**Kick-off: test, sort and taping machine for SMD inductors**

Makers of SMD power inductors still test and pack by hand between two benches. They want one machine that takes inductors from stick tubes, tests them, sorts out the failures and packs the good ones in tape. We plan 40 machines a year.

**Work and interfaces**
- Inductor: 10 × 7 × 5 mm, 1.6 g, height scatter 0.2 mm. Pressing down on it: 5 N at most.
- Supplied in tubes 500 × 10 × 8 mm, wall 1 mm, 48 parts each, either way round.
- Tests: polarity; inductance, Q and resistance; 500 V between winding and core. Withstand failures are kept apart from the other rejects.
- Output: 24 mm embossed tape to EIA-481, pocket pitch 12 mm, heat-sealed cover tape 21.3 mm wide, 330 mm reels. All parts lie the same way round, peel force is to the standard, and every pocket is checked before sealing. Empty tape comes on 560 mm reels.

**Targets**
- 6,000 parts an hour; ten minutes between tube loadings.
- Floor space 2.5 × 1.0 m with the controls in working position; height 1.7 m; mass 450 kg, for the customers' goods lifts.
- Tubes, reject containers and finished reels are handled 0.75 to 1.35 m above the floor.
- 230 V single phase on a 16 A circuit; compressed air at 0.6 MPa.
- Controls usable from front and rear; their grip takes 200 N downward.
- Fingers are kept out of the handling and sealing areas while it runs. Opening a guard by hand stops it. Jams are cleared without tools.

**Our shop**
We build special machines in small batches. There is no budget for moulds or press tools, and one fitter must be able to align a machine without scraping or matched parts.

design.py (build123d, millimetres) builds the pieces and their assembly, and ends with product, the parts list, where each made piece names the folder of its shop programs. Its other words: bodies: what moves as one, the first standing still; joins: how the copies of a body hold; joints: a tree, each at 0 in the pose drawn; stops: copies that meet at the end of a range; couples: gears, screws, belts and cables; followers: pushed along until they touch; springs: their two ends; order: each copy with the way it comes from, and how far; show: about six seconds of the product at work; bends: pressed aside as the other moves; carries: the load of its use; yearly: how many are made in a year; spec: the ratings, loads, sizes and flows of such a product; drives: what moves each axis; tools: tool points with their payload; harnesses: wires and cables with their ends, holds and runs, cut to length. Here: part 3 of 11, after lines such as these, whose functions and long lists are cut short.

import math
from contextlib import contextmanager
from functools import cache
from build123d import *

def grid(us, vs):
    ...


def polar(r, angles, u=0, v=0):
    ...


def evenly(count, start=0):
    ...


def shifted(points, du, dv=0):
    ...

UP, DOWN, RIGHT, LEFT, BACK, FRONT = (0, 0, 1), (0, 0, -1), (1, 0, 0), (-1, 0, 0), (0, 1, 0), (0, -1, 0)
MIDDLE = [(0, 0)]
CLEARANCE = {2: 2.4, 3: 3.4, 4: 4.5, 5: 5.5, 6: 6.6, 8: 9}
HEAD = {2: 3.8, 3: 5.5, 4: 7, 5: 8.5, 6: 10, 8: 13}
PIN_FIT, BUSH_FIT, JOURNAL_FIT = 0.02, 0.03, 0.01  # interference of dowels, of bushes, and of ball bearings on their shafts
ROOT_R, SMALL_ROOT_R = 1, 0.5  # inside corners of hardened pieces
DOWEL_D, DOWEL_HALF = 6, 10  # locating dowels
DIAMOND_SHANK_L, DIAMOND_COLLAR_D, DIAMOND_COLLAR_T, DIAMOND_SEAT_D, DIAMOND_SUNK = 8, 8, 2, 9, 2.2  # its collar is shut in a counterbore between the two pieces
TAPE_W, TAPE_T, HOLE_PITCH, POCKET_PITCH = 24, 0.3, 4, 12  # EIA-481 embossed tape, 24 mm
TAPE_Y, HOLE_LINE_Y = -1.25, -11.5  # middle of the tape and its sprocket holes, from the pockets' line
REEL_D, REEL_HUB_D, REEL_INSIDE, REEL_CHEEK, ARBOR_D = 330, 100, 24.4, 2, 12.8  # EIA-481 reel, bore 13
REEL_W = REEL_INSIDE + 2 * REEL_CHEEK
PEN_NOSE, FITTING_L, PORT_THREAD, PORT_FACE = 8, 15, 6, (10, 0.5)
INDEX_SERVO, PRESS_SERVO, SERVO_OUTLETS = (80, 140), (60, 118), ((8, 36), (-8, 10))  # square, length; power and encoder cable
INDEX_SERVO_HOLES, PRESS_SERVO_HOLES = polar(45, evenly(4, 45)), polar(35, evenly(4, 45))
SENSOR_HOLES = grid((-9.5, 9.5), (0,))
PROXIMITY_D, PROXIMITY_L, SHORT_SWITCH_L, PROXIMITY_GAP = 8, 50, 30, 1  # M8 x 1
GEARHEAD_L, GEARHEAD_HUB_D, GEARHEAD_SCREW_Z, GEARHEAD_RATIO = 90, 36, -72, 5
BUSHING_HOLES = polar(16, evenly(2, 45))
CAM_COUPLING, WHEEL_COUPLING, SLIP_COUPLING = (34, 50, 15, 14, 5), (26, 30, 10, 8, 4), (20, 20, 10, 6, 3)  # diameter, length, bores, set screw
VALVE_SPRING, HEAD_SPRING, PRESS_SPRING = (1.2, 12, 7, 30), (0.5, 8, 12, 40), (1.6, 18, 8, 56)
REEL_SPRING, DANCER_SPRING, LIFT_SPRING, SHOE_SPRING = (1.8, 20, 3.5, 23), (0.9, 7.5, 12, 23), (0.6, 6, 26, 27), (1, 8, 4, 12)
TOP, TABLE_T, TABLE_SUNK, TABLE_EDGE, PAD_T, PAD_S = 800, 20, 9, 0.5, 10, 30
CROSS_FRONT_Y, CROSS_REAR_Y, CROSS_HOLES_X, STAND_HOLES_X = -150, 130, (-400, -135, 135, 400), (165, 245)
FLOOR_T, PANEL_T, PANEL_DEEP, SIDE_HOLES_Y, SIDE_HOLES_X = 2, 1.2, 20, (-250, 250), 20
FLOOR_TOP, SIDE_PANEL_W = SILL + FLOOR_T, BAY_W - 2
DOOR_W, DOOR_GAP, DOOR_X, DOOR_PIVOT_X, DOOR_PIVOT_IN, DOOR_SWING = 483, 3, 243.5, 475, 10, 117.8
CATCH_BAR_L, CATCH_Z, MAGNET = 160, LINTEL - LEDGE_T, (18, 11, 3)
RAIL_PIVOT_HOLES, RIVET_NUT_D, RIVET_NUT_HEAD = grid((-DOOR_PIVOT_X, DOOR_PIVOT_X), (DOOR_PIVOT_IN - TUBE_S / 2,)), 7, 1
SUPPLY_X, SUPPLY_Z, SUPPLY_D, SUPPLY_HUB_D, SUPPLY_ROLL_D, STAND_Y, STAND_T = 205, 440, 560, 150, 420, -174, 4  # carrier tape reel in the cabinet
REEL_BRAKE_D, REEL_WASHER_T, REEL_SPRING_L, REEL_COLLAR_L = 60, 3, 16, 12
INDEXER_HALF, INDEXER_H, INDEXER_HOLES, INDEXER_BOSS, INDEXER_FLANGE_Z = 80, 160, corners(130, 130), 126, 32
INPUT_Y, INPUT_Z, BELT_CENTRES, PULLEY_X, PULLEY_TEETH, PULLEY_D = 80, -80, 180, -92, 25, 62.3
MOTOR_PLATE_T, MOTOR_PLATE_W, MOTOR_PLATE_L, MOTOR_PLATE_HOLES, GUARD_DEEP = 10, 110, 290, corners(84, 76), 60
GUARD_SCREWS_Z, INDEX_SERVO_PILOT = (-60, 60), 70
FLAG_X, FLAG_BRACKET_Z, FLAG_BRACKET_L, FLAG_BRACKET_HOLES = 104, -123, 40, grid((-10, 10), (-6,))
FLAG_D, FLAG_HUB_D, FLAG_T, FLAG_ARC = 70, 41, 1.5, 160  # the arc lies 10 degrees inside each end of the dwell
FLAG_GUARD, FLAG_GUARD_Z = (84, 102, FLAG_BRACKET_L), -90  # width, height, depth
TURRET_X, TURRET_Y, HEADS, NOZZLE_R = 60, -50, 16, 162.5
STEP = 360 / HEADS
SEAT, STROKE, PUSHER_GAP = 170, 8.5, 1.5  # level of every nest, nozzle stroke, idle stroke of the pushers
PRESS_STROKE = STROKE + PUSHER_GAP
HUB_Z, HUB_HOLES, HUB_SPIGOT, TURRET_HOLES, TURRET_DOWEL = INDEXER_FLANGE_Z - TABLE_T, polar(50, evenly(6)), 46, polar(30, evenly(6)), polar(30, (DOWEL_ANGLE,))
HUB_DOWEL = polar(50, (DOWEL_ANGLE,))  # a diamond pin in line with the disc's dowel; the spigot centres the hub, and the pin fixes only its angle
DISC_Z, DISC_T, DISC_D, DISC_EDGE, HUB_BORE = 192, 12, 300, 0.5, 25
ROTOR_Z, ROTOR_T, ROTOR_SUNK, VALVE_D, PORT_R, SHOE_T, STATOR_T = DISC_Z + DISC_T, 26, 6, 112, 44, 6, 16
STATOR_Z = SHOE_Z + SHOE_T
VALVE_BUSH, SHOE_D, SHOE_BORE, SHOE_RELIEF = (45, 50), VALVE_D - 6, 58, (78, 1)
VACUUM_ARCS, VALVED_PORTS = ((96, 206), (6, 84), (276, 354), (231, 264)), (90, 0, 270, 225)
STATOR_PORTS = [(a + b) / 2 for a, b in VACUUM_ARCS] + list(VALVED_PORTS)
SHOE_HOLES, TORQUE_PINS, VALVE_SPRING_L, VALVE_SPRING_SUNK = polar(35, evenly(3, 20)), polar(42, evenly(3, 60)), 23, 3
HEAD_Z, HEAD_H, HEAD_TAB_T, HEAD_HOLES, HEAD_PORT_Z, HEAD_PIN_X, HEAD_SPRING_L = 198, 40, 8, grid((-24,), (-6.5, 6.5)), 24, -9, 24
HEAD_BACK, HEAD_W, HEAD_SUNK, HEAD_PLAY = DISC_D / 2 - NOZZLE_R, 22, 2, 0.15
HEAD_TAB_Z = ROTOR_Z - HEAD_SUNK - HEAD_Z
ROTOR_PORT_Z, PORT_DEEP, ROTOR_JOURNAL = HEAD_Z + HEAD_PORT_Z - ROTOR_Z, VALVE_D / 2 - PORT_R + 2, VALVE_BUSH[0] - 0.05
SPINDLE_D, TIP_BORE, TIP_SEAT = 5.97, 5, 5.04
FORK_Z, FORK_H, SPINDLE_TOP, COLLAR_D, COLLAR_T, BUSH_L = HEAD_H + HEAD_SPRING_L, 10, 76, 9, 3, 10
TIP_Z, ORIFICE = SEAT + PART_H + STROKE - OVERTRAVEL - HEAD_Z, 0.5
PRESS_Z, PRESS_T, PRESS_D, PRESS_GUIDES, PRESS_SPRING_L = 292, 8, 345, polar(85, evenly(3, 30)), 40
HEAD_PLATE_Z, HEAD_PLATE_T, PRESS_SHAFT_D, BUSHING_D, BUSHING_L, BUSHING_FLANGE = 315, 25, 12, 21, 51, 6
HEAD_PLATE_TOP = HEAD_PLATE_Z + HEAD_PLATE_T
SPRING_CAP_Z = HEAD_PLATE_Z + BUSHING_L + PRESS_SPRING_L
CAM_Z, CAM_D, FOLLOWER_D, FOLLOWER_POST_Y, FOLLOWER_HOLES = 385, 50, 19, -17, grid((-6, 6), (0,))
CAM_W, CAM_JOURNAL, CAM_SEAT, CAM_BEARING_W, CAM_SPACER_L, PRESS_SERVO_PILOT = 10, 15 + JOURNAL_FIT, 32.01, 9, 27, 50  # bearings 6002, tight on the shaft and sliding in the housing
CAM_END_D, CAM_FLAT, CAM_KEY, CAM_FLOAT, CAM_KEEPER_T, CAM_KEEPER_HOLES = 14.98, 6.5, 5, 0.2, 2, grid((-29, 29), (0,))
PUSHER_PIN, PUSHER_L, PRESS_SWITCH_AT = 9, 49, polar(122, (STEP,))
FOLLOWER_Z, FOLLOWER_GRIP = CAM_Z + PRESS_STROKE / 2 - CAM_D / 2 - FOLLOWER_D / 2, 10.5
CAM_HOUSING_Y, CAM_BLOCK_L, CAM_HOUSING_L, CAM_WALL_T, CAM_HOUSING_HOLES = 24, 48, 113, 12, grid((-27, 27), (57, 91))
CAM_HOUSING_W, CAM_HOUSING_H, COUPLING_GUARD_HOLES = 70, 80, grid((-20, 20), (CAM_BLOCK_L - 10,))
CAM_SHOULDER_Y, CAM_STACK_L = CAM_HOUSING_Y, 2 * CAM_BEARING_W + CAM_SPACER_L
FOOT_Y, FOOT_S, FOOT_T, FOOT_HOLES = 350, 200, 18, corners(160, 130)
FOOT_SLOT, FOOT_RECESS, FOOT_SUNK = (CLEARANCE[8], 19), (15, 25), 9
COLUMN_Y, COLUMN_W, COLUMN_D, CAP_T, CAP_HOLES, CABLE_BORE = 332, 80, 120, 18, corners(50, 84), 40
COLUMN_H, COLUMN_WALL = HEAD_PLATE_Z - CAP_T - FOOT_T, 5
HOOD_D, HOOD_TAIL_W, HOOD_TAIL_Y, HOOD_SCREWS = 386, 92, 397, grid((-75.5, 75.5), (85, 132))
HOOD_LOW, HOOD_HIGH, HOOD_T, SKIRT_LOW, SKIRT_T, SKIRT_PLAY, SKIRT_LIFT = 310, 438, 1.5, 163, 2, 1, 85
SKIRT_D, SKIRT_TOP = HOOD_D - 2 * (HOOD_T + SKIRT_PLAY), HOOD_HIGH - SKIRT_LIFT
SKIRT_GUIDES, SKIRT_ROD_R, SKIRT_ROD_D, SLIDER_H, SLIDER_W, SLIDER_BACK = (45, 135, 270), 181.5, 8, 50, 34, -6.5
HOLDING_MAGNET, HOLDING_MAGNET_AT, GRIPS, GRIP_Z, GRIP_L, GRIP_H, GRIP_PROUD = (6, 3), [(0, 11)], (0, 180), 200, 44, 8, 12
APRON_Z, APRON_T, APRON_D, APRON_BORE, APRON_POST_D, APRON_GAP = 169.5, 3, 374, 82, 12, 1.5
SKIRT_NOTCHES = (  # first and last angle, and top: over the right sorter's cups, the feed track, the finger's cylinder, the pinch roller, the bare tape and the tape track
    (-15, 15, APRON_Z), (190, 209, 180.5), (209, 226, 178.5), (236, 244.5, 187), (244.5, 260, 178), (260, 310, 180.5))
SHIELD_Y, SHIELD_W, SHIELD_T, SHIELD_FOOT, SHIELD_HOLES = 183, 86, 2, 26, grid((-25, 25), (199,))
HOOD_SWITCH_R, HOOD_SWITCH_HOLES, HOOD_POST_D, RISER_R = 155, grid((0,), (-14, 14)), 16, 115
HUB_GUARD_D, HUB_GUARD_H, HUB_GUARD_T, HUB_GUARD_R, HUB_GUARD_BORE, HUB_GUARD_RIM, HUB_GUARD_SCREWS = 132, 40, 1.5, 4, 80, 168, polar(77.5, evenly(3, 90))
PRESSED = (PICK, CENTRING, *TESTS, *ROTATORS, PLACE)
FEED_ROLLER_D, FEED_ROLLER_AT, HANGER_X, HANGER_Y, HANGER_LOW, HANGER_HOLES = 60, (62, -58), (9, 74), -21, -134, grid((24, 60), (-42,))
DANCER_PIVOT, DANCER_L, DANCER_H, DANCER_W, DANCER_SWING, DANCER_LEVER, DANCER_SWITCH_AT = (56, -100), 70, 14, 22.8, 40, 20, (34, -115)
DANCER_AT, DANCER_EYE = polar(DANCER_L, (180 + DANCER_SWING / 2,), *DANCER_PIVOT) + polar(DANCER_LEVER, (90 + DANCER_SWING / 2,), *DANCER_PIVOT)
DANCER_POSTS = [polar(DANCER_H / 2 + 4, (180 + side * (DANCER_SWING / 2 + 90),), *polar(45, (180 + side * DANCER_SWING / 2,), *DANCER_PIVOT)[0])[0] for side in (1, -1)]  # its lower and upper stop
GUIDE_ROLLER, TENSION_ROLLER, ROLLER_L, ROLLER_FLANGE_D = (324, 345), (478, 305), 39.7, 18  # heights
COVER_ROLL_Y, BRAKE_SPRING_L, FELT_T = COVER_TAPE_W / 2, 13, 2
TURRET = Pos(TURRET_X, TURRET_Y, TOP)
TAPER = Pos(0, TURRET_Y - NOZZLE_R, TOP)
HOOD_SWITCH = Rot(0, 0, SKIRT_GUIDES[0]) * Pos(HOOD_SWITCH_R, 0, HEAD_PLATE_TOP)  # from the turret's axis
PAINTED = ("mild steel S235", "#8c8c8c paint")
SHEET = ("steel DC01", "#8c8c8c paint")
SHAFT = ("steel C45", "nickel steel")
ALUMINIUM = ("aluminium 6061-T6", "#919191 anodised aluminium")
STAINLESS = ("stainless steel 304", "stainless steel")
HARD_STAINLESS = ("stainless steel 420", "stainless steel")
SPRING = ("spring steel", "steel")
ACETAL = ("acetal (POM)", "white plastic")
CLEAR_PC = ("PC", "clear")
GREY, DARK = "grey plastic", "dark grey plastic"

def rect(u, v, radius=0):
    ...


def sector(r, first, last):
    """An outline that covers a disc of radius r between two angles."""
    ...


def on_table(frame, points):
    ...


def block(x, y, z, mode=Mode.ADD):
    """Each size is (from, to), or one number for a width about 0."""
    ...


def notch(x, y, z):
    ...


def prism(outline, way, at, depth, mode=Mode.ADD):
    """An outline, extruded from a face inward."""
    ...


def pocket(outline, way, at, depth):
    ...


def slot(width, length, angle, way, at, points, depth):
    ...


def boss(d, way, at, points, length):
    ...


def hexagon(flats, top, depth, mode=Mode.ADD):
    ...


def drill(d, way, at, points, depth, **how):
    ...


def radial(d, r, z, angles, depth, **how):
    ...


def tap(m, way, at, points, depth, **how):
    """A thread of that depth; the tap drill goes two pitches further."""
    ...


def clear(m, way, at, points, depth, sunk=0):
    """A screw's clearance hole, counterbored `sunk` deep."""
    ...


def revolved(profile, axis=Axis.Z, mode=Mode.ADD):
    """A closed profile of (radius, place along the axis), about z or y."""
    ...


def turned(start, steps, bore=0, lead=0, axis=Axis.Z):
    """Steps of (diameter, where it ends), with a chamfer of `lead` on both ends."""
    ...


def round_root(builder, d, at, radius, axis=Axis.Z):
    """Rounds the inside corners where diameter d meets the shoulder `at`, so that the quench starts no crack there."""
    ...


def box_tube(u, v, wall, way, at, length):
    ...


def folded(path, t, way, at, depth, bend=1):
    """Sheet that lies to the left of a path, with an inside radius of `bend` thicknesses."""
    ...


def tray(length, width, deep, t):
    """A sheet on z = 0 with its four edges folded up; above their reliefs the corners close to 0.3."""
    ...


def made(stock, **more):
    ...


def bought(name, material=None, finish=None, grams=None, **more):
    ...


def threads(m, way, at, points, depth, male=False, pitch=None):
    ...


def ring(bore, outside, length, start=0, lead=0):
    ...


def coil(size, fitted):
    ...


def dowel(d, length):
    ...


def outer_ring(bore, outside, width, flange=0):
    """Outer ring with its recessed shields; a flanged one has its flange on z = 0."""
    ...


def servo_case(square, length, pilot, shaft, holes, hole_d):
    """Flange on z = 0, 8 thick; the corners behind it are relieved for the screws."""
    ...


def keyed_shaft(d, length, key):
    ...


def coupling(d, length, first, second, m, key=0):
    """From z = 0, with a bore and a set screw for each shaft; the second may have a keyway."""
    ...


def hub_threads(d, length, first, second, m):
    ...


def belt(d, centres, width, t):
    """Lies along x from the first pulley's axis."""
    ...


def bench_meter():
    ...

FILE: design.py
@bought("LCR and resistance meter 230 V 30 W, four terminals", "steel", "light grey paint", 3000)
def make_lcr_meter():
    return bench_meter()


@bought("polarity tester 230 V 20 W, four terminals", "steel", "light grey paint", 2500)
def make_polarity_meter():
    return bench_meter()


@bought("withstand and insulation tester 230 V 50 W, 500 V 2 mA, with contact check", "steel", "light grey paint", 3500)
def make_withstand_tester():
    return bench_meter()


@made(PAINTED)
def make_reel_stand():
    with BuildPart() as p:
        folded([(0, SUPPLY_Z + 25 - FLOOR_TOP), (0, 0), (44, 0)], STAND_T, RIGHT, 55, 110)
        clear(5, DOWN, 0, shifted(grid(STAND_HOLES_X, (CROSS_FRONT_Y,)), -SUPPLY_X, -STAND_Y), STAND_T)
        clear(8, FRONT, 0, [(0, SUPPLY_Z - FLOOR_TOP)], STAND_T)
    return p.part


SUPPLY_SHOULDER = STAND_Y - (TAPER.position.Y + TAPE_Y + REEL_W / 2)
SUPPLY_COLLAR = SUPPLY_SHOULDER + REEL_W + REEL_WASHER_T + REEL_SPRING_L


@made(STAINLESS)
def make_supply_arbor():
    """Its flange carries the brake's felt; the collar is set flush with its end."""
    with BuildPart() as p:
        turned(0, [(REEL_BRAKE_D, SUPPLY_SHOULDER - FELT_T), (ARBOR_D, SUPPLY_COLLAR + REEL_COLLAR_L)], lead=1)  # EIA-481 reel arbor
        tap(8, DOWN, 0, MIDDLE, 16)
    return p.part


@bought("felt washer 13 x 60 x 2, self-adhesive", "felt", "grey rubber", 2)
def make_reel_felt():
    return ring(13, REEL_BRAKE_D, FELT_T)


@bought("large washer ISO 7093 12, 13 x 37 x 3", "steel", "zinc steel", 22)
def make_reel_washer():
    return ring(13, 37, REEL_WASHER_T)


@made(SPRING)
def make_reel_spring():
    return coil(REEL_SPRING, REEL_SPRING_L)  # 35 N, which brakes the reel with 0.3 N m: 1.5 N in the tape when it is full, 4 N at its hub


@bought("shaft collar 13 x 30 x 12", "steel", "blackened steel", 50, threads=threads(5, RIGHT, 15, [(0, 6)], 8.5))
def make_reel_collar():
    with BuildPart() as p:
        turned(0, [(30, REEL_COLLAR_L)], 13, 0.5)
        radial(5, 15, 6, (0,), 10)
    return p.part


def reel(d, hub):
    with BuildPart() as p:
        turned(0, [(d, REEL_CHEEK), (hub, REEL_W - REEL_CHEEK), (d, REEL_W)], 13)
        drill(d / 5, UP, REEL_W, polar((d + hub) / 4, evenly(3, 90)), REEL_W)
        with PolarLocations(7, 3, 90):
            Box(7, 2.2, 2 * REEL_W, mode=Mode.SUBTRACT)  # key slots
    return p.part


@bought("reel 560 for 24 mm carrier tape", "card", "#b9a58a paint", 900, prop=True)
def make_supply_reel():
    return reel(SUPPLY_D, SUPPLY_HUB_D)


@bought("embossed carrier tape 24 mm, pitch 12, as wound", "PS", GREY, 300, prop=True)
def make_carrier_roll():
    return ring(SUPPLY_HUB_D, SUPPLY_ROLL_D, TAPE_W)


@made(PAINTED)
def make_roller_hanger():
    """Hangs under the table beside the tape's slot, and carries the fixed roller and the dancer."""
    left, right = HANGER_X
    with BuildPart() as p:
        folded([(0, HANGER_LOW), (0, -TABLE_T), (-52, -TABLE_T)], STAND_T, RIGHT, right, right - left)
        pocket([(left + 19, HANGER_LOW), (right, HANGER_LOW), (right, HANGER_LOW + 30)], BACK, 0, STAND_T)  # the reel passes here
        clear(5, UP, -TABLE_T, HANGER_HOLES, STAND_T)
        tap(5, BACK, 0, [FEED_ROLLER_AT, DANCER_PIVOT, *DANCER_POSTS], STAND_T)
        drill(PROXIMITY_D, BACK, 0, [DANCER_SWITCH_AT], STAND_T)  # M8 x 1
    return p.part


DANCER_BOSS = STAND_T + DOOR_GAP - RIVET_NUT_HEAD  # past a nylon spacer and the hanger


@made(ALUMINIUM)
def make_dancer_arm():
    """Its roller holds a loop of 90 mm of tape, so that the reel turns steadily while the sprocket steps. It pivots at its origin."""
    half, hump = DANCER_H / 2, DANCER_LEVER - 6
    with BuildPart() as p:
        prism([(-DANCER_L - half, -half, 5), (half, -half, 5), (half, hump, 3), (-half, hump, 3), (-half, half, 3.5), (-DANCER_L - half, half, 5)], BACK, 0, DANCER_W)
        boss(12, BACK, 0, [(-DANCER_L, 0)], DANCER_BOSS)
        drill(8, BACK, 0, MIDDLE, DANCER_W)
        tap(5, BACK, DANCER_BOSS, [(-DANCER_L, 0)], 12)
        tap(4, UP, hump, [(0, 4 - DANCER_W)], 8.2)
    return p.part


DANCER_SPRING_L = math.dist(DANCER_EYE, DANCER_POSTS[1]) - 8


@made(SPRING)
def make_dancer_spring():
    return coil(DANCER_SPRING, DANCER_SPRING_L)  # hooked; 3 N down and 29 N up, which is 1 to 6 N in the tape


@made(ACETAL)
def make_feed_roller():
    """One leads the carrier tape into the dancer's loop, and the dancer's own leads it up through the table. EIA-481 asks for a radius of 30; the groove clears the pockets."""
    front, rear = (TAPE_Y - HANGER_Y + side * REEL_INSIDE / 2 for side in (-1, 1))
    d, flange = FEED_ROLLER_D, FEED_ROLLER_D + 6
    with BuildPart() as p:
        turned(0.1, [(20, front - 2), (flange, front), (d, -HANGER_Y - 6), (d - 13, 6 - HANGER_Y), (d, rear), (flange, ROLLER_L)], 6.1, 0.4)
    return p.part


# ======== Index drive

INDEXER_NAME = "cam indexing gearbox, size 80, 16 stops, flange output"


@bought(INDEXER_NAME, "cast iron", "dark grey paint", 24000,
        threads=threads(8, UP, 0, INDEXER_HOLES, 18) + threads(8, LEFT, -INDEXER_HALF, shifted(MOTOR_PLATE_HOLES, INPUT_Y, INPUT_Z), 16)
        + threads(5, RIGHT, INDEXER_HALF, shifted(FLAG_BRACKET_HOLES, INPUT_Y, FLAG_BRACKET_Z), 12))
def make_indexer_case():
    """It is hoisted into place through the table's bore, by two eye bolts in the rear holes of its flange."""
    with BuildPart() as p:
        prism(rect(2 * INDEXER_HALF, (-80, 142), 6), UP, 0, INDEXER_H)
        for way, at in ((FRONT, -80), (BACK, 142)):
            pocket(rect(120, (20 - INDEXER_H, -22), 10), way, at, 4)
        boss(INDEXER_BOSS - 0.04, UP, 0, MIDDLE, 18)
        chamfer(p.edges().sort_by(Axis.Z)[-1], 3)  # leads it into the table's bore
        boss(22, FRONT, -76, [(0, -90)], 8)  # oil sight glass
        boss(70, RIGHT, -INDEXER_HALF - 5, [(INPUT_Y, INPUT_Z)], 2 * INDEXER_HALF + 10)  # bearing caps
        drill(60.1, UP, 18, MIDDLE, 148)
        drill(82, UP, INPUT_Z + 14, MIDDLE, 28)
        drill(84, RIGHT, 27, [(INPUT_Y, INPUT_Z)], 54)
        drill(25.1, RIGHT, INDEXER_HALF + 5, [(INPUT_Y, INPUT_Z)], 2 * INDEXER_HALF + 10)
        drill(8, UP, 0, INDEXER_HOLES, 18)
        drill(8, LEFT, -INDEXER_HALF, shifted(MOTOR_PLATE_HOLES, INPUT_Y, INPUT_Z), 16)
        drill(5, RIGHT, INDEXER_HALF, shifted(FLAG_BRACKET_HOLES, INPUT_Y, FLAG_BRACKET_Z), 12)
    return p.part


@bought(INDEXER_NAME, "steel", "steel", 4800, threads=threads(8, UP, INDEXER_FLANGE_Z, HUB_HOLES, 13))
def make_indexer_flange():
    with BuildPart() as p:
        turned(-129.95, [(60, INPUT_Z - 12), (79, INPUT_Z + 12), (60, 19), (120, INDEXER_FLANGE_Z), (29.98, INDEXER_FLANGE_Z + 6)], lead=0.5)
        drill(8, UP, INDEXER_FLANGE_Z, HUB_HOLES, 13)
        drill(DOWEL_D - PIN_FIT, UP, INDEXER_FLANGE_Z, HUB_DOWEL, DOWEL_HALF)
    return p.part


@bought(INDEXER_NAME, "steel", "steel", 2800)
def make_indexer_input():
    with BuildPart() as p:
        turned(-118, [(25, -25), (80, 25), (25, 132)], lead=1)
        block(8, (0, 15.5), (96, 128))
    return p.part


@bought("servo motor 230 V 750 W, 2.39 N m, flange 80, absolute encoder", "steel", "black paint", 2700)
def make_index_servo():
    return servo_case(*INDEX_SERVO, INDEX_SERVO_PILOT - 0.03, 19, INDEX_SERVO_HOLES, 6.6)


@bought("servo motor 230 V 750 W, 2.39 N m, flange 80, absolute encoder", "steel", "steel", 170)
def make_index_servo_shaft():
    return keyed_shaft(19, 35, 6)


GEARHEAD_NAME = "planetary gearbox 80, 5 to 1, for a 750 W servo"


@bought(GEARHEAD_NAME, "steel", "black paint", 1900, threads=threads(6, UP, 0, INDEX_SERVO_HOLES, 12) + threads(6, DOWN, -GEARHEAD_L, INDEX_SERVO_HOLES, 12))
def make_gearhead_case():
    """Its output has the servo's own face."""
    square = INDEX_SERVO[0]
    with BuildPart() as p:
        turned(-GEARHEAD_L, [(square - 2, 0), (INDEX_SERVO_PILOT - 0.03, 3)], 19.1)
        prism(rect(square, square, 4), UP, 0, 14)
        prism(rect(square, square, 4), DOWN, -GEARHEAD_L, 30)
        drill(INDEX_SERVO_PILOT, DOWN, -GEARHEAD_L, MIDDLE, 3.5)
        drill(GEARHEAD_HUB_D + 0.1, DOWN, -GEARHEAD_L, MIDDLE, 42.1)
        radial(10, square / 2, GEARHEAD_SCREW_Z, (0,), square / 2)  # the key reaches the hub's screw
        for way, at in ((UP, 0), (DOWN, -GEARHEAD_L)):
            drill(6, way, at, INDEX_SERVO_HOLES, 12)
    return p.part


@bought(GEARHEAD_NAME, "steel", "steel", 170)
def make_gearhead_output():
    return keyed_shaft(19, 35, 6)


@bought(GEARHEAD_NAME, "steel", "steel", 230, threads=threads(5, RIGHT, GEARHEAD_HUB_D / 2, [(0, GEARHEAD_SCREW_Z)], 9))
def make_gearhead_input():
    """A keyed hub with a set screw; the planets aren't drawn"""
    with BuildPart() as p:
        turned(4 - GEARHEAD_L, [(GEARHEAD_HUB_D, 42 - GEARHEAD_L), (12, -40.4)])
        drill(19, DOWN, 4 - GEARHEAD_L, MIDDLE, 32)
        notch(6, (0, 12.2), (4 - GEARHEAD_L, 36 - GEARHEAD_L))
        radial(5, GEARHEAD_HUB_D / 2, GEARHEAD_SCREW_Z, (0,), 10)
    return p.part


def index_pulley(bore, key):
    with BuildPart() as p:
        turned(0, [(45, 10), (70, 11.5), (PULLEY_D, 38.5), (70, 40)], bore)
        drill(5, UP, 38.5, polar(PULLEY_D / 2 - 0.9, evenly(PULLEY_TEETH)), 27)
        notch(key, (0, bore / 2 + key / 2 - 0.3), (0, 40))
        radial(6, 22.5, 5, (0,), 20)
    return p.part


@bought("timing pulley 8M, 25 teeth, for belt 25, bore 25 keyed", "aluminium", "aluminium", 210, threads=threads(6, RIGHT, 22.5, [(0, 5)], 10))
def make_indexer_pulley():
    return index_pulley(25, 8)


@bought("timing pulley 8M, 25 teeth, for belt 25, bore 19 keyed", "aluminium", "aluminium", 230, threads=threads(6, RIGHT, 22.5, [(0, 5)], 13))
def make_servo_pulley():
    return index_pulley(19, 6)


@bought("timing belt 560-8M-25", "rubber CR", "black rubber", 80)
def make_index_belt():
    return belt(PULLEY_D, BELT_CENTRES, 25, 2.6)


@made(ALUMINIUM)
def make_motor_plate():
    """Slots let it slide on the indexer to tension the belt; y up, from midway between the shafts."""
    upper, lower = BELT_CENTRES / 2, -BELT_CENTRES / 2
    with BuildPart() as p:
        prism(rect(MOTOR_PLATE_W, MOTOR_PLATE_L, 4), UP, MOTOR_PLATE_T, MOTOR_PLATE_T)
        slot(72, 80, 90, UP, MOTOR_PLATE_T, [(0, upper)], MOTOR_PLATE_T)
        slot(CLEARANCE[8], 17, 90, UP, MOTOR_PLATE_T, shifted(MOTOR_PLATE_HOLES, 0, upper), MOTOR_PLATE_T)
        drill(INDEX_SERVO_PILOT, UP, MOTOR_PLATE_T, [(0, lower)], MOTOR_PLATE_T)
        clear(6, UP, MOTOR_PLATE_T, shifted(INDEX_SERVO_HOLES, 0, lower), MOTOR_PLATE_T)
        for way in (LEFT, RIGHT):
            tap(4, way, way[0] * MOTOR_PLATE_W / 2, grid(GUARD_SCREWS_Z, (MOTOR_PLATE_T / 2,)), 9)
    return p.part


@made(SHEET)
def make_belt_guard():
    with BuildPart() as p:
        tray(MOTOR_PLATE_W + 2 * PANEL_T, MOTOR_PLATE_L + 4, GUARD_DEEP, PANEL_T)
        clear(4, RIGHT, MOTOR_PLATE_W, grid(GUARD_SCREWS_Z, (GUARD_DEEP - MOTOR_PLATE_T / 2,)), 2 * MOTOR_PLATE_W)
    return p.part


@made(ALUMINIUM)
def make_dwell_flag():
    """Its sector stands in the sensor only while the turret is locked."""
    with BuildPart() as p:
        with BuildSketch(Plane.XY.offset(-FLAG_T / 2)) as vane:
            Circle(FLAG_D / 2)
            Polygon(*sector(FLAG_D / 2, 270 - FLAG_ARC / 2, 270 + FLAG_ARC / 2), align=None, mode=Mode.INTERSECT)
            Circle(FLAG_HUB_D / 2 + 1)
            fillet(vane.vertices().filter_by(lambda corner: corner.Y < 0).sort_by_distance((0, 0, 0))[:2], 4.5)
        extrude(amount=FLAG_T)
        boss(FLAG_HUB_D, UP, 0, MIDDLE, 14)
        Hole(25 / 2)
        radial(5, FLAG_HUB_D / 2, 8, (0,), 15)
    return p.part


@made(ALUMINIUM)
def make_flag_bracket():
    with BuildPart() as p:
        block((0, FLAG_BRACKET_L), 32, (-12, 0))
        clear(5, LEFT, 0, FLAG_BRACKET_HOLES, FLAG_BRACKET_L)
        tap(3, UP, 0, shifted(SENSOR_HOLES, FLAG_X - INDEXER_HALF), 12)
    return p.part


@made(SHEET)
def make_flag_guard():
    """Covers the dwell flag and the free end of the indexer's shaft; the sensor's lead leaves by the slot."""
    width, _, deep = FLAG_GUARD
    bracket = FLAG_BRACKET_Z - FLAG_GUARD_Z
    with BuildPart() as p:
        tray(*FLAG_GUARD, PANEL_T)
        clear(5, DOWN, 0, shifted(FLAG_BRACKET_HOLES, 0, bracket), PANEL_T)
        slot(10, 58, 90, RIGHT, width / 2, [(bracket + 4, deep)], PANEL_T)
    return p.part


# ======== Turret, heads and vacuum distributor

@made(SHAFT)
def make_turret_hub():
    top = DISC_Z - HUB_Z
    with BuildPart() as p:
        turned(0, [(120, 14), (76, top), (HUB_SPIGOT - 0.02, top + DISC_T + 4)], HUB_BORE, 1)
        drill(30, DOWN, 0, MIDDLE, 8)  # centres on the indexer's spigot
        clear(8, UP, 14, HUB_HOLES, 14)
        drill(DOWEL_D, DOWN, 0, HUB_DOWEL, 14)
        drill(DIAMOND_SEAT_D, DOWN, 0, HUB_DOWEL, DIAMOND_SUNK)
        tap(5, UP, top, TURRET_HOLES, 12)
        drill(5 - PIN_FIT, UP, top, TURRET_DOWEL, 10)
    return p.part


@made(("aluminium 3003-H14", ALUMINIUM[1]))
def make_hub_guard():
    """A spun cover over the indexer's flange and the hub's screws."""
    t, r, wall, top = HUB_GUARD_T, HUB_GUARD_R, HUB_GUARD_D / 2, HUB_GUARD_H
    with BuildPart() as p:
        revolved([(HUB_GUARD_BORE / 2, top - t), (wall, top - t, r), (wall, 0, r + t), (HUB_GUARD_RIM / 2, 0),
                  (HUB_GUARD_RIM / 2, t), (wall + t, t, r), (wall + t, top, r + t), (HUB_GUARD_BORE / 2, top)])
        clear(4, UP, t, HUB_GUARD_SCREWS, t)
    return p.part


@bought("ISO2338 5x20")
def make_turret_dowel():
    return dowel(5, 20)


@made(("aluminium 7075-T6", ALUMINIUM[1]))
def make_turret_disc():
    """Each head is pushed against the rim and its groove's leading flank while it is screwed down; the play lies at the other flank."""
    with BuildPart() as p:
        turned(0, [(DISC_D, DISC_T)], HUB_SPIGOT, DISC_EDGE)
        with BuildSketch(Plane.XY.offset(DISC_T)):
            with PolarLocations(DISC_D / 2, HEADS), Locations((0, HEAD_PLAY / 2)):
                RectangleRounded(48, HEAD_W + HEAD_PLAY, 4.5)
        extrude(amount=-HEAD_SUNK, mode=Mode.SUBTRACT)
        clear(5, UP, DISC_T, TURRET_HOLES, DISC_T)
        drill(5, UP, DISC_T, TURRET_DOWEL, DISC_T)
        drill(44, UP, DISC_T, polar(92, evenly(8, STEP / 2)), DISC_T)
        tap(4, UP, DISC_T, [hole for angle in evenly(HEADS) for hole in on_table(Rot(0, 0, angle), shifted(HEAD_HOLES, NOZZLE_R))], DISC_T)
    return p.part


def rim_ports(z, angles):
    """M5, with spot faces for the fittings' gaskets."""
    for d, depth in (PORT_FACE, (5, PORT_THREAD)):
        radial(d, VALVE_D / 2, z, angles, depth)
    radial(4.2, VALVE_D / 2, z, angles, PORT_DEEP, tip=118)

@made(HARD_STAINLESS)
def make_valve_rotor():
    """A ground face with one port for each head."""
    recess = 5
    with BuildPart() as p:
        turned(0, [(VALVE_D, ROTOR_T), (ROTOR_JOURNAL, ROTOR_T + SHOE_T + STATOR_T)], lead=0.5)
        drill(HUB_SPIGOT, DOWN, 0, MIDDLE, recess)
        round_root(p, HUB_SPIGOT, recess, ROOT_R)
        round_root(p, ROTOR_JOURNAL, ROTOR_T, ROOT_R)
        clear(5, UP, ROTOR_T, TURRET_HOLES, ROTOR_T, ROTOR_SUNK)
        round_root(p, HEAD[5] + 1, ROTOR_T - ROTOR_SUNK, SMALL_ROOT_R)
        rim_ports(ROTOR_PORT_Z, evenly(HEADS))
        drill(2.5, UP, ROTOR_T, polar(PORT_R, evenly(HEADS)), ROTOR_T - ROTOR_PORT_Z)
    return p.part


@made(ACETAL)
def make_valve_shoe():
    """Arcs keep the suction on between the valved ports of the sorters, the tape and the purge. At 0.03 MPa it wears by under 0.1 a year."""
    with BuildPart() as p:
        turned(0, [(SHOE_D, SHOE_T)], SHOE_BORE)
        drill(SHOE_RELIEF[0], DOWN, 0, MIDDLE, SHOE_RELIEF[1])  # the running face lies outside all screws
        with BuildSketch():
            for start, end in VACUUM_ARCS:
                SlotArc(Edge.make_circle(PORT_R, start_angle=start, end_angle=end), 3)
        extrude(amount=SHOE_T, mode=Mode.SUBTRACT)
        drill(3, DOWN, 0, polar(PORT_R, VALVED_PORTS), SHOE_T)
        clear(3, DOWN, 0, SHOE_HOLES, SHOE_T, 4)
    return p.part


@made(ALUMINIUM)
def make_valve_stator():
    with BuildPart() as p:
        turned(0, [(VALVE_D, STATOR_T)], VALVE_BUSH[1], 0.5)
        rim_ports(STATOR_T / 2, STATOR_PORTS)
        drill(3.2, DOWN, 0, polar(PORT_R, STATOR_PORTS), STATOR_T / 2)
        tap(3, DOWN, 0, SHOE_HOLES, 8)
        drill(VALVE_SPRING[1] + 1, UP, STATOR_T, TORQUE_PINS, VALVE_SPRING_SUNK)
        slot(6.2, 9, 0, UP, STATOR_T, TORQUE_PINS[1:2], 12)  # one pin takes the torque in a radial slot, so that only the bush centres the stator
        drill(9, UP, STATOR_T, TORQUE_PINS[::2], 12)
    return p.part


@bought("PTFE-lined dry bush 45 x 50 x 15", "steel", "steel", 42)
def make_valve_bush():
    """Centres the stator, and lets it follow the shoe's wear."""
    return ring(VALVE_BUSH[0], VALVE_BUSH[1] + BUSH_FIT, 15)


@made(STAINLESS)
def make_torque_pin():
    """Keeps the stator from turning, and seats the spring that presses it on the rotor; its point finds the spring as the press is lowered."""
    top, shoulder = HEAD_PLATE_Z - STATOR_Z - STATOR_T, VALVE_SPRING_L - VALVE_SPRING_SUNK
    with BuildPart() as p:
        revolved([(0, -10), (1.5, -10), (3, -7), (3, shoulder - 8), (4.5, shoulder - 5), (4.5, shoulder), (6.5, shoulder), (6.5, top - 0.5), (6, top), (0, top)])
        tap(5, UP, top, MIDDLE, 12)
    return p.part


@made(SPRING)
def make_valve_spring():
    return coil(VALVE_SPRING, VALVE_SPRING_L)  # 17 N


@made(ALUMINIUM)
def make_head_body():
    tab, stop = HEAD_TAB_Z, FORK_Z - STROKE
    with BuildPart() as p:
        prism([(HEAD_BACK, 0), (9, 0), (9, HEAD_H), (-5.5, HEAD_H), (-5.5, stop), (HEAD_BACK, stop),
               (HEAD_BACK, tab + HEAD_TAB_T), (-31, tab + HEAD_TAB_T), (-31, tab), (HEAD_BACK, tab)], BACK, HEAD_W / 2, HEAD_W)
        drill(8, UP, HEAD_H, MIDDLE, HEAD_H)  # between the bushes it is the vacuum chamber
        drill(3 - PIN_FIT, UP, stop, [(HEAD_PIN_X, 0)], 12)
        clear(4, UP, tab + HEAD_TAB_T, HEAD_HOLES, HEAD_TAB_T)
        drill(5, LEFT, HEAD_BACK, [(0, HEAD_PORT_Z)], 5)
        drill(4.2, LEFT, HEAD_BACK, [(0, HEAD_PORT_Z)], -HEAD_BACK)
    return p.part


@bought("sintered bronze bush with graphite, 6 x 8 x 10, bore E7", "bronze", "bronze", 2)
def make_head_bush():
    """Runs dry. It is pressed in on a sizing pin, and its bore then closes to 6."""
    return ring(6.02, 8 + BUSH_FIT, BUSH_L, lead=SMALL_ROOT_R)


@bought("ISO2338 3x30")
def make_head_pin():
    return dowel(3, 30)


@made(HARD_STAINLESS)
def make_spindle():
    with BuildPart() as p:
        turned(-COLLAR_T - 6, [(TIP_SEAT, -COLLAR_T), (COLLAR_D, 0), (SPINDLE_D, SPINDLE_TOP)], lead=0.3)
        round_root(p, TIP_SEAT, -COLLAR_T, SMALL_ROOT_R)
        round_root(p, SPINDLE_D, 0, SMALL_ROOT_R)
        drill(3, DOWN, -COLLAR_T - 6, MIDDLE, HEAD_PORT_Z + COLLAR_T + 7.5)
        drill(2, LEFT, -3, [(0, HEAD_PORT_Z)], 6)
        notch((2.5, 3), 6, (FORK_Z + 2, FORK_Z + FORK_H - 2))  # flat for the fork's set screw
    return p.part


@made(("PEEK ESD", "black plastic"))
def make_nozzle_tip():
    """Through its orifice an empty nozzle draws under 2 l/min, so the heads that share its arc keep their vacuum."""
    top, r = -COLLAR_T - TIP_Z, TIP_BORE / 2
    with BuildPart() as p:
        revolved([(0, 0), (2.5, 0), (2.5, 3), (4, 5), (4, top), (r + SMALL_ROOT_R, top), (r, top - SMALL_ROOT_R), (r, top - 6.5), (0, top - 6.5)])
        drill(3, UP, top, MIDDLE, 8.5, tip=140)
        drill(3, DOWN, 0, MIDDLE, 1, tip=140)
        Hole(ORIFICE / 2)
    return p.part


@made(SPRING)
def make_head_spring():
    return coil(HEAD_SPRING, HEAD_SPRING_L)  # 2 N up and 3 N down, which leaves 2 to 3 N of the pusher's force for the part


@made(ALUMINIUM)
def make_head_fork():
    with BuildPart() as p:
        prism(rect((HEAD_BACK, 8), 11, 1), UP, FORK_H, FORK_H)
        drill(6, UP, FORK_H, MIDDLE, FORK_H)
        slot(3.05, 12, 0, UP, FORK_H, [(HEAD_BACK, 0)], FORK_H)
        radial(3, 8, FORK_H / 2, (0,), 8)
    return p.part


# ======== Column, press and hood

@made(PAINTED)
def make_column_foot():
    with BuildPart() as p:
        prism(rect(FOOT_S, FOOT_S, 3), UP, FOOT_T, FOOT_T)
        slot(*FOOT_SLOT, 90, UP, FOOT_T, FOOT_HOLES, FOOT_T)
        slot(*FOOT_RECESS, 90, UP, FOOT_T, FOOT_HOLES, FOOT_SUNK)
        drill(CABLE_BORE, UP, FOOT_T, [(0, COLUMN_Y - FOOT_Y)], FOOT_T)
    return p.part


@made(PAINTED)
def make_column():
    with BuildPart() as p:
        box_tube(COLUMN_W, COLUMN_D, COLUMN_WALL, DOWN, 0, COLUMN_H)
    return p.part


@made(PAINTED)
def make_column_cap():
    with BuildPart() as p:
        prism(rect(COLUMN_W, COLUMN_D, 10), UP, 0, CAP_T)
        tap(8, UP, 0, CAP_HOLES, CAP_T)
        Hole(CABLE_BORE / 2)
    return p.part


@made(ALUMINIUM)
def make_head_plate():
    """Reaches from the column over the turret, and carries the press"""
    with BuildPart() as p:
        with BuildSketch() as plan:
            Circle(165)
            Rectangle(COLUMN_W, COLUMN_Y + COLUMN_D / 2, align=(Align.CENTER, Align.MIN))
            fillet(plan.vertices().filter_by(lambda corner: corner.Y > 100), 10)
        extrude(amount=HEAD_PLATE_T)
        clear(8, UP, HEAD_PLATE_T, shifted(CAP_HOLES, 0, COLUMN_Y), HEAD_PLATE_T, 9)
        drill(CABLE_BORE, DOWN, 0, [(0, COLUMN_Y)], HEAD_PLATE_T)
        drill(48, DOWN, 0, [(0, -8)], HEAD_PLATE_T)  # the follower rises through it
        drill(60, DOWN, 0, polar(RISER_R, (0, 180)), HEAD_PLATE_T)  # hoses of the distributor
        drill(BUSHING_D, DOWN, 0, PRESS_GUIDES, HEAD_PLATE_T)
        tap(4, DOWN, 0, [hole for guide in PRESS_GUIDES for hole in shifted(BUSHING_HOLES, *guide)], 12)
        clear(5, UP, HEAD_PLATE_T, TORQUE_PINS, HEAD_PLATE_T, 9)
        clear(5, DOWN, 0, HOOD_SCREWS, HEAD_PLATE_T, 9)
        tap(6, UP, HEAD_PLATE_T, shifted(CAM_HOUSING_HOLES, 0, CAM_HOUSING_Y), 15)
        tap(4, UP, HEAD_PLATE_T, on_table(HOOD_SWITCH, HOOD_SWITCH_HOLES), 10)
        tap(4, DOWN, 0, SHIELD_HOLES, 10)
        drill(PROXIMITY_D, UP, HEAD_PLATE_T, PRESS_SWITCH_AT, HEAD_PLATE_T)  # M8 x 1
        drill(10, DOWN, 0, PRESS_SWITCH_AT, 10)
        for angle in PRESSED:
            slot(14, 30, angle, UP, HEAD_PLATE_T, polar(NOZZLE_R + 8, (angle,)), HEAD_PLATE_T)  # a key reaches each pusher from above
    return p.part


@bought("ball bushing 12, long, with two-hole flange", "steel", "steel", 110)
def make_ball_bushing():
    with BuildPart() as p:
        turned(-BUSHING_FLANGE, [(42, 0), (BUSHING_D - 0.01, BUSHING_L)], PRESS_SHAFT_D + 0.03, 0.3)
        Box(44, 27, 3 * BUSHING_L, rotation=(0, 0, 45), mode=Mode.INTERSECT)  # the flange's flats
        clear(4, UP, 0, BUSHING_HOLES, BUSHING_FLANGE)
    return p.part


@made(ALUMINIUM)
def make_press_plate():
    with BuildPart() as p:
        turned(0, [(PRESS_D, PRESS_T)])
        tap(8, UP, PRESS_T, polar(NOZZLE_R, evenly(HEADS)), PRESS_T)
        drill(56, UP, PRESS_T, polar(122, evenly(8)), PRESS_T)
        drill(15, UP, PRESS_T, TORQUE_PINS, PRESS_T)
        clear(6, UP, PRESS_T, PRESS_GUIDES, PRESS_T)
        clear(5, UP, PRESS_T, shifted(FOLLOWER_HOLES, 0, FOLLOWER_POST_Y), PRESS_T)
    return p.part


@made(("hardened shaft steel", "steel"))
def make_press_shaft():
    length = SPRING_CAP_Z - PRESS_Z - PRESS_T
    with BuildPart() as p:
        turned(0, [(PRESS_SHAFT_D, length)], lead=0.5)
        tap(6, UP, length, MIDDLE, 14)
        tap(6, DOWN, 0, MIDDLE, 14)
    return p.part


@made(SPRING)
def make_press_spring():
    return coil(PRESS_SPRING, PRESS_SPRING_L)  # 30 N up, 49 N down


@made(STAINLESS)
def make_spring_cap():
    with BuildPart() as p:
        turned(0, [(22, 5)], CLEARANCE[6], 0.5)
    return p.part


@bought("long-stroke spring plunger M8, 5 to 12 N, 8 travel", "stainless steel", "stainless steel", 11, threads=threads(8, UP, PUSHER_L, MIDDLE, PUSHER_L - PUSHER_PIN, male=True))
def make_pusher():
    """Its sprung pin gives by the overtravel, and by 5.5 if a second part lies in the nest; it is drawn in one with the body"""
    with BuildPart() as p:
        turned(0, [(4, PUSHER_PIN), (8, PUSHER_L)], lead=0.5)
        hexagon(4, PUSHER_L, 3, Mode.SUBTRACT)
    return p.part


@made(ALUMINIUM)
def make_follower_post():
    axis = FOLLOWER_Z - PRESS_Z - PRESS_T
    with BuildPart() as p:
        block(24, 20, (0, axis + 10))
        notch(24, (-10, 10 - FOLLOWER_GRIP), (axis - 12, axis + 10))  # room for the nut
        drill(8, BACK, 10, [(0, axis)], FOLLOWER_GRIP)
        tap(5, DOWN, 0, FOLLOWER_HOLES, 12)
    return p.part


@bought("stud cam follower 19, M8", "steel", "steel", 14, threads=threads(8, DOWN, -20, MIDDLE, 10, male=True))
def make_follower_stud():
    with BuildPart() as p:
        turned(-20, [(8, 0), (13, 1.45), (10, 12.55), (13, 14)], lead=0.4)
        hexagon(4, 14, 3, Mode.SUBTRACT)
    return p.part


@bought("stud cam follower 19, M8", "steel", "steel", 15)
def make_follower_roller():
    return ring(10.04, FOLLOWER_D, 11, 1.5)


@made(("case-hardening steel 16MnCr5", "steel"))
def make_camshaft():
    """The eccentric and its shaft are one piece; it lies along y"""
    end, neck, relief = CAM_HOUSING_Y + CAM_BLOCK_L + 20, 19, 14.4
    with BuildPart() as p:
        turned(0, [(neck, CAM_SHOULDER_Y), (CAM_JOURNAL, CAM_SHOULDER_Y + CAM_STACK_L), (CAM_END_D, end)], lead=0.5, axis=Axis.Y)
        notch(20, (end - 14, end - 2), (CAM_FLAT, 10))  # flat for the coupling's set screw
        revolved(shifted([(0, 0), (0, 1.4), (0.6, 3.6), (0.6, 0)], relief / 2, CAM_SHOULDER_Y), Axis.Y, Mode.SUBTRACT)  # relief DIN 509 E 0.6 x 0.3, where the wheel runs out
        round_root(p, relief, CAM_SHOULDER_Y, 0.6, Axis.Y)
        boss(CAM_D, BACK, -CAM_W / 2, [(0, PRESS_STROKE / 2)], CAM_W)
        round_root(p, neck, CAM_W / 2, 2 * ROOT_R, Axis.Y)
    return p.part


@made(STAINLESS)
def make_cam_spacer():
    with BuildPart() as p:
        turned(0, [(20, CAM_SPACER_L)], 15.2, 0.4)  # between the inner rings
    return p.part


@bought("spacer 15.1 x 20 x 3", "steel", "steel", 3)
def make_coupling_spacer():
    return ring(15.1, 20, CAM_BLOCK_L - CAM_STACK_L)


@made(STAINLESS)
def make_bearing_keeper():
    """Drops over the camshaft's neck, and shuts the bearings in"""
    with BuildPart() as p:
        prism(rect(CAM_HOUSING_W, (-20, 26), 3), UP, CAM_KEEPER_T, CAM_KEEPER_T)
        Hole(27 / 2)
        notch(20, (-20, 0), (0, CAM_KEEPER_T))
        clear(4, UP, CAM_KEEPER_T, CAM_KEEPER_HOLES, CAM_KEEPER_T)
    return p.part


@made(ALUMINIUM)
def make_cam_housing():
    """Bearing block and motor wall on one foot; the coupling takes up the 0.03 that their bores may lie apart"""
    axis = [(0, CAM_Z - HEAD_PLATE_TOP)]
    with BuildPart() as p:
        block(CAM_HOUSING_W, (0, CAM_HOUSING_L), (0, CAM_HOUSING_H))
        notch(CAM_HOUSING_W, (CAM_BLOCK_L, CAM_HOUSING_L - CAM_WALL_T), (CAM_WALL_T, CAM_HOUSING_H))
        drill(27, FRONT, 0, axis, CAM_BLOCK_L)
        drill(CAM_SEAT, FRONT, 0, axis, CAM_STACK_L + CAM_FLOAT)
        tap(4, FRONT, 0, shifted(CAM_KEEPER_HOLES, *axis[0]), 10)
        drill(PRESS_SERVO_PILOT, BACK, CAM_HOUSING_L, axis, CAM_WALL_T)
        tap(5, BACK, CAM_HOUSING_L, shifted(PRESS_SERVO_HOLES, *axis[0]), CAM_WALL_T)
        clear(6, UP, CAM_WALL_T, CAM_HOUSING_HOLES, CAM_WALL_T)
        tap(4, UP, CAM_HOUSING_H, COUPLING_GUARD_HOLES, 9)
    return p.part


@made(SHEET)
def make_coupling_guard():
    """Straddles the cam housing; its outer face is on z = 0"""
    half, deep = CAM_HOUSING_W / 2 + 3, CAM_HOUSING_H - CAM_WALL_T
    with BuildPart() as p:
        folded([(-half, deep), (-half, 0), (half, 0), (half, deep)], PANEL_T, BACK, CAM_HOUSING_L, CAM_HOUSING_L - CAM_BLOCK_L + 20)
        clear(4, DOWN, 0, COUPLING_GUARD_HOLES, PANEL_T)
    return p.part


@bought("BEARING 6002")
def make_cam_bearing_inner():
    return ring(15, 20.4, 9, lead=0.3)


@bought("BEARING 6002")
def make_cam_bearing_outer():
    return outer_ring(20.4, 32, 9)


@bought("disc coupling 34 x 50, bores 15 and 14 keyed", "aluminium", "aluminium", 85, threads=hub_threads(*CAM_COUPLING))
def make_cam_coupling():
    return coupling(*CAM_COUPLING, key=CAM_KEY)


@bought("servo motor 230 V 400 W, 1.27 N m, flange 60, absolute encoder", "steel", "black paint", 1200)
def make_press_servo():
    return servo_case(*PRESS_SERVO, PRESS_SERVO_PILOT - 0.02, 14, PRESS_SERVO_HOLES, 5.5)


@bought("servo motor 230 V 400 W, 1.27 N m, flange 60, absolute encoder", "steel", "steel", 85)
def make_press_servo_shaft():
    return keyed_shaft(14, 30, CAM_KEY)


@made(ALUMINIUM)
def make_hood_post():
    length = HOOD_HIGH - HEAD_PLATE_TOP
    with BuildPart() as p:
        turned(0, [(HOOD_POST_D, length)], lead=0.5)
        tap(4, UP, length, MIDDLE, 10)
        tap(5, DOWN, 0, MIDDLE, 12)
    return p.part


@bought("coded magnetic hood interlock 24 V", "PBT", DARK, 15)
def make_hood_switch():
    """Looks outward at a magnet on the skirt, so it is made only with the hood on and the skirt down."""
    with BuildPart() as p:
        block(16, 40, (0, 4))
        block((-10, 14), MAGNET[0], (0, SKIRT_TOP - HEAD_PLATE_TOP))
        clear(4, UP, 4, HOOD_SWITCH_HOLES, 4)
    return p.part


@made(SHEET)
def make_hood_top():
    with BuildPart() as p:
        with BuildSketch() as plan:
            Circle(HOOD_D / 2)
            Rectangle(HOOD_TAIL_W, HOOD_TAIL_Y, align=(Align.CENTER, Align.MIN))
            fillet(plan.vertices().group_by(Axis.Y)[-1], 2 * HOOD_T)
        extrude(amount=HOOD_T)
        clear(4, UP, HOOD_T, HOOD_SCREWS, HOOD_T)
    return p.part


HOOD_NECK_Y = math.sqrt(HOOD_D ** 2 - HOOD_TAIL_W ** 2) / 2


def open_band(outside, t, height, gap):
    """A rolled band that is open toward the column."""
    turned(0, [(outside, height)], outside - 2 * t)
    half = math.degrees(math.asin(gap / outside))
    pocket(MIDDLE + polar(outside, (90 - half, 90 + half)), UP, height, height)


@made(SHEET)
def make_hood_band():
    with BuildPart() as p:
        open_band(HOOD_D, HOOD_T, HOOD_HIGH - HOOD_LOW, HOOD_TAIL_W)
    return p.part


@made(SHEET)
def make_hood_side():
    height = HOOD_HIGH - HOOD_LOW
    with BuildPart() as p:
        folded([(HOOD_TAIL_W / 2, HOOD_NECK_Y - HOOD_TAIL_Y), (HOOD_TAIL_W / 2, 0), (0, 0)], HOOD_T, UP, height / 2, height)
    return p.part


@made(CLEAR_PC)
def make_hood_skirt():
    """Reaches down past the apron's rim, and with it and the rear shield shuts in the heads, the press and the nests. It slides up into the hood to open them all round"""
    with BuildPart() as p:
        open_band(SKIRT_D, SKIRT_T, SKIRT_TOP - SKIRT_LOW, HOOD_TAIL_W)
        for first, last, top in SKIRT_NOTCHES:
            pocket(sector(SKIRT_D / 2, first, last), DOWN, 0, top - SKIRT_LOW)
    return p.part


@made(CLEAR_PC)
def make_skirt_slider():
    """Cemented inside the skirt; it runs on a rod at its origin"""
    with BuildPart() as p:
        block((SLIDER_BACK, 10), SLIDER_W, (0, SLIDER_H))
        with Locations((-SKIRT_ROD_R, 0, SLIDER_H / 2)):
            Cylinder(SKIRT_D / 2 - SKIRT_T, SLIDER_H, mode=Mode.INTERSECT)
        drill(SKIRT_ROD_D + 0.5, UP, SLIDER_H, MIDDLE, SLIDER_H)
        drill(SKIRT_ROD_D + 2, UP, SLIDER_H, MIDDLE, 3)  # clears the rod's weld
        drill(HOLDING_MAGNET[0] + 0.1, UP, SLIDER_H, HOLDING_MAGNET_AT, HOLDING_MAGNET[1])
    return p.part


@made(CLEAR_PC)
def make_skirt_grip():
    """Cemented outside the skirt, one for each hand"""
    with BuildPart() as p:
        prism([(-2, -GRIP_L / 2), (GRIP_PROUD, -GRIP_L / 2, 5), (GRIP_PROUD, GRIP_L / 2, 5), (-2, GRIP_L / 2)], UP, GRIP_H, GRIP_H)
        drill(SKIRT_D, UP, GRIP_H, [(-SKIRT_D / 2, 0)], GRIP_H)
    return p.part


@made(PAINTED)
def make_skirt_rod():
    """Stud-welded under the hood's top. The slider rests on a clip in its groove, at z = 0"""
    with BuildPart() as p:
        turned(-3, [(SKIRT_ROD_D, -0.75), (6, 0), (SKIRT_ROD_D, SLIDER_H + SKIRT_LIFT)], lead=0.3)
    return p.part


@bought("DIN6799 6")
def make_skirt_clip():
    with BuildPart() as p:
        turned(0, [(12, 0.7)], 6)
        notch((0, 6), 5.26, (0, 0.7))
    return p.part


@bought("disc magnet 6 x 3, N42, 6 N on painted sheet", "NdFeB", "nickel", 0.6)
def make_holding_magnet():
    """Three hold the raised skirt, 6 N, to the hood's top."""
    return ring(0, *HOLDING_MAGNET)


@made(SHEET)
def make_rear_shield():
    """Hangs from the head plate in the gap by which the skirt lifts off over it"""
    with BuildPart() as p:
        folded([(SHIELD_Y + SHIELD_FOOT, 0), (SHIELD_Y, 0), (SHIELD_Y, APRON_Z + APRON_T + APRON_GAP - HEAD_PLATE_Z)], SHIELD_T, RIGHT, SHIELD_W / 2, SHIELD_W)
        clear(4, UP, 0, SHIELD_HOLES, SHIELD_T)
    return p.part


def apron_window(frame, outline):
    """An outline about a station or a module, cut through the apron."""
    pocket(on_table(TURRET.inverse() * frame, [corner[:2] for corner in outline]), UP, APRON_T, APRON_T)
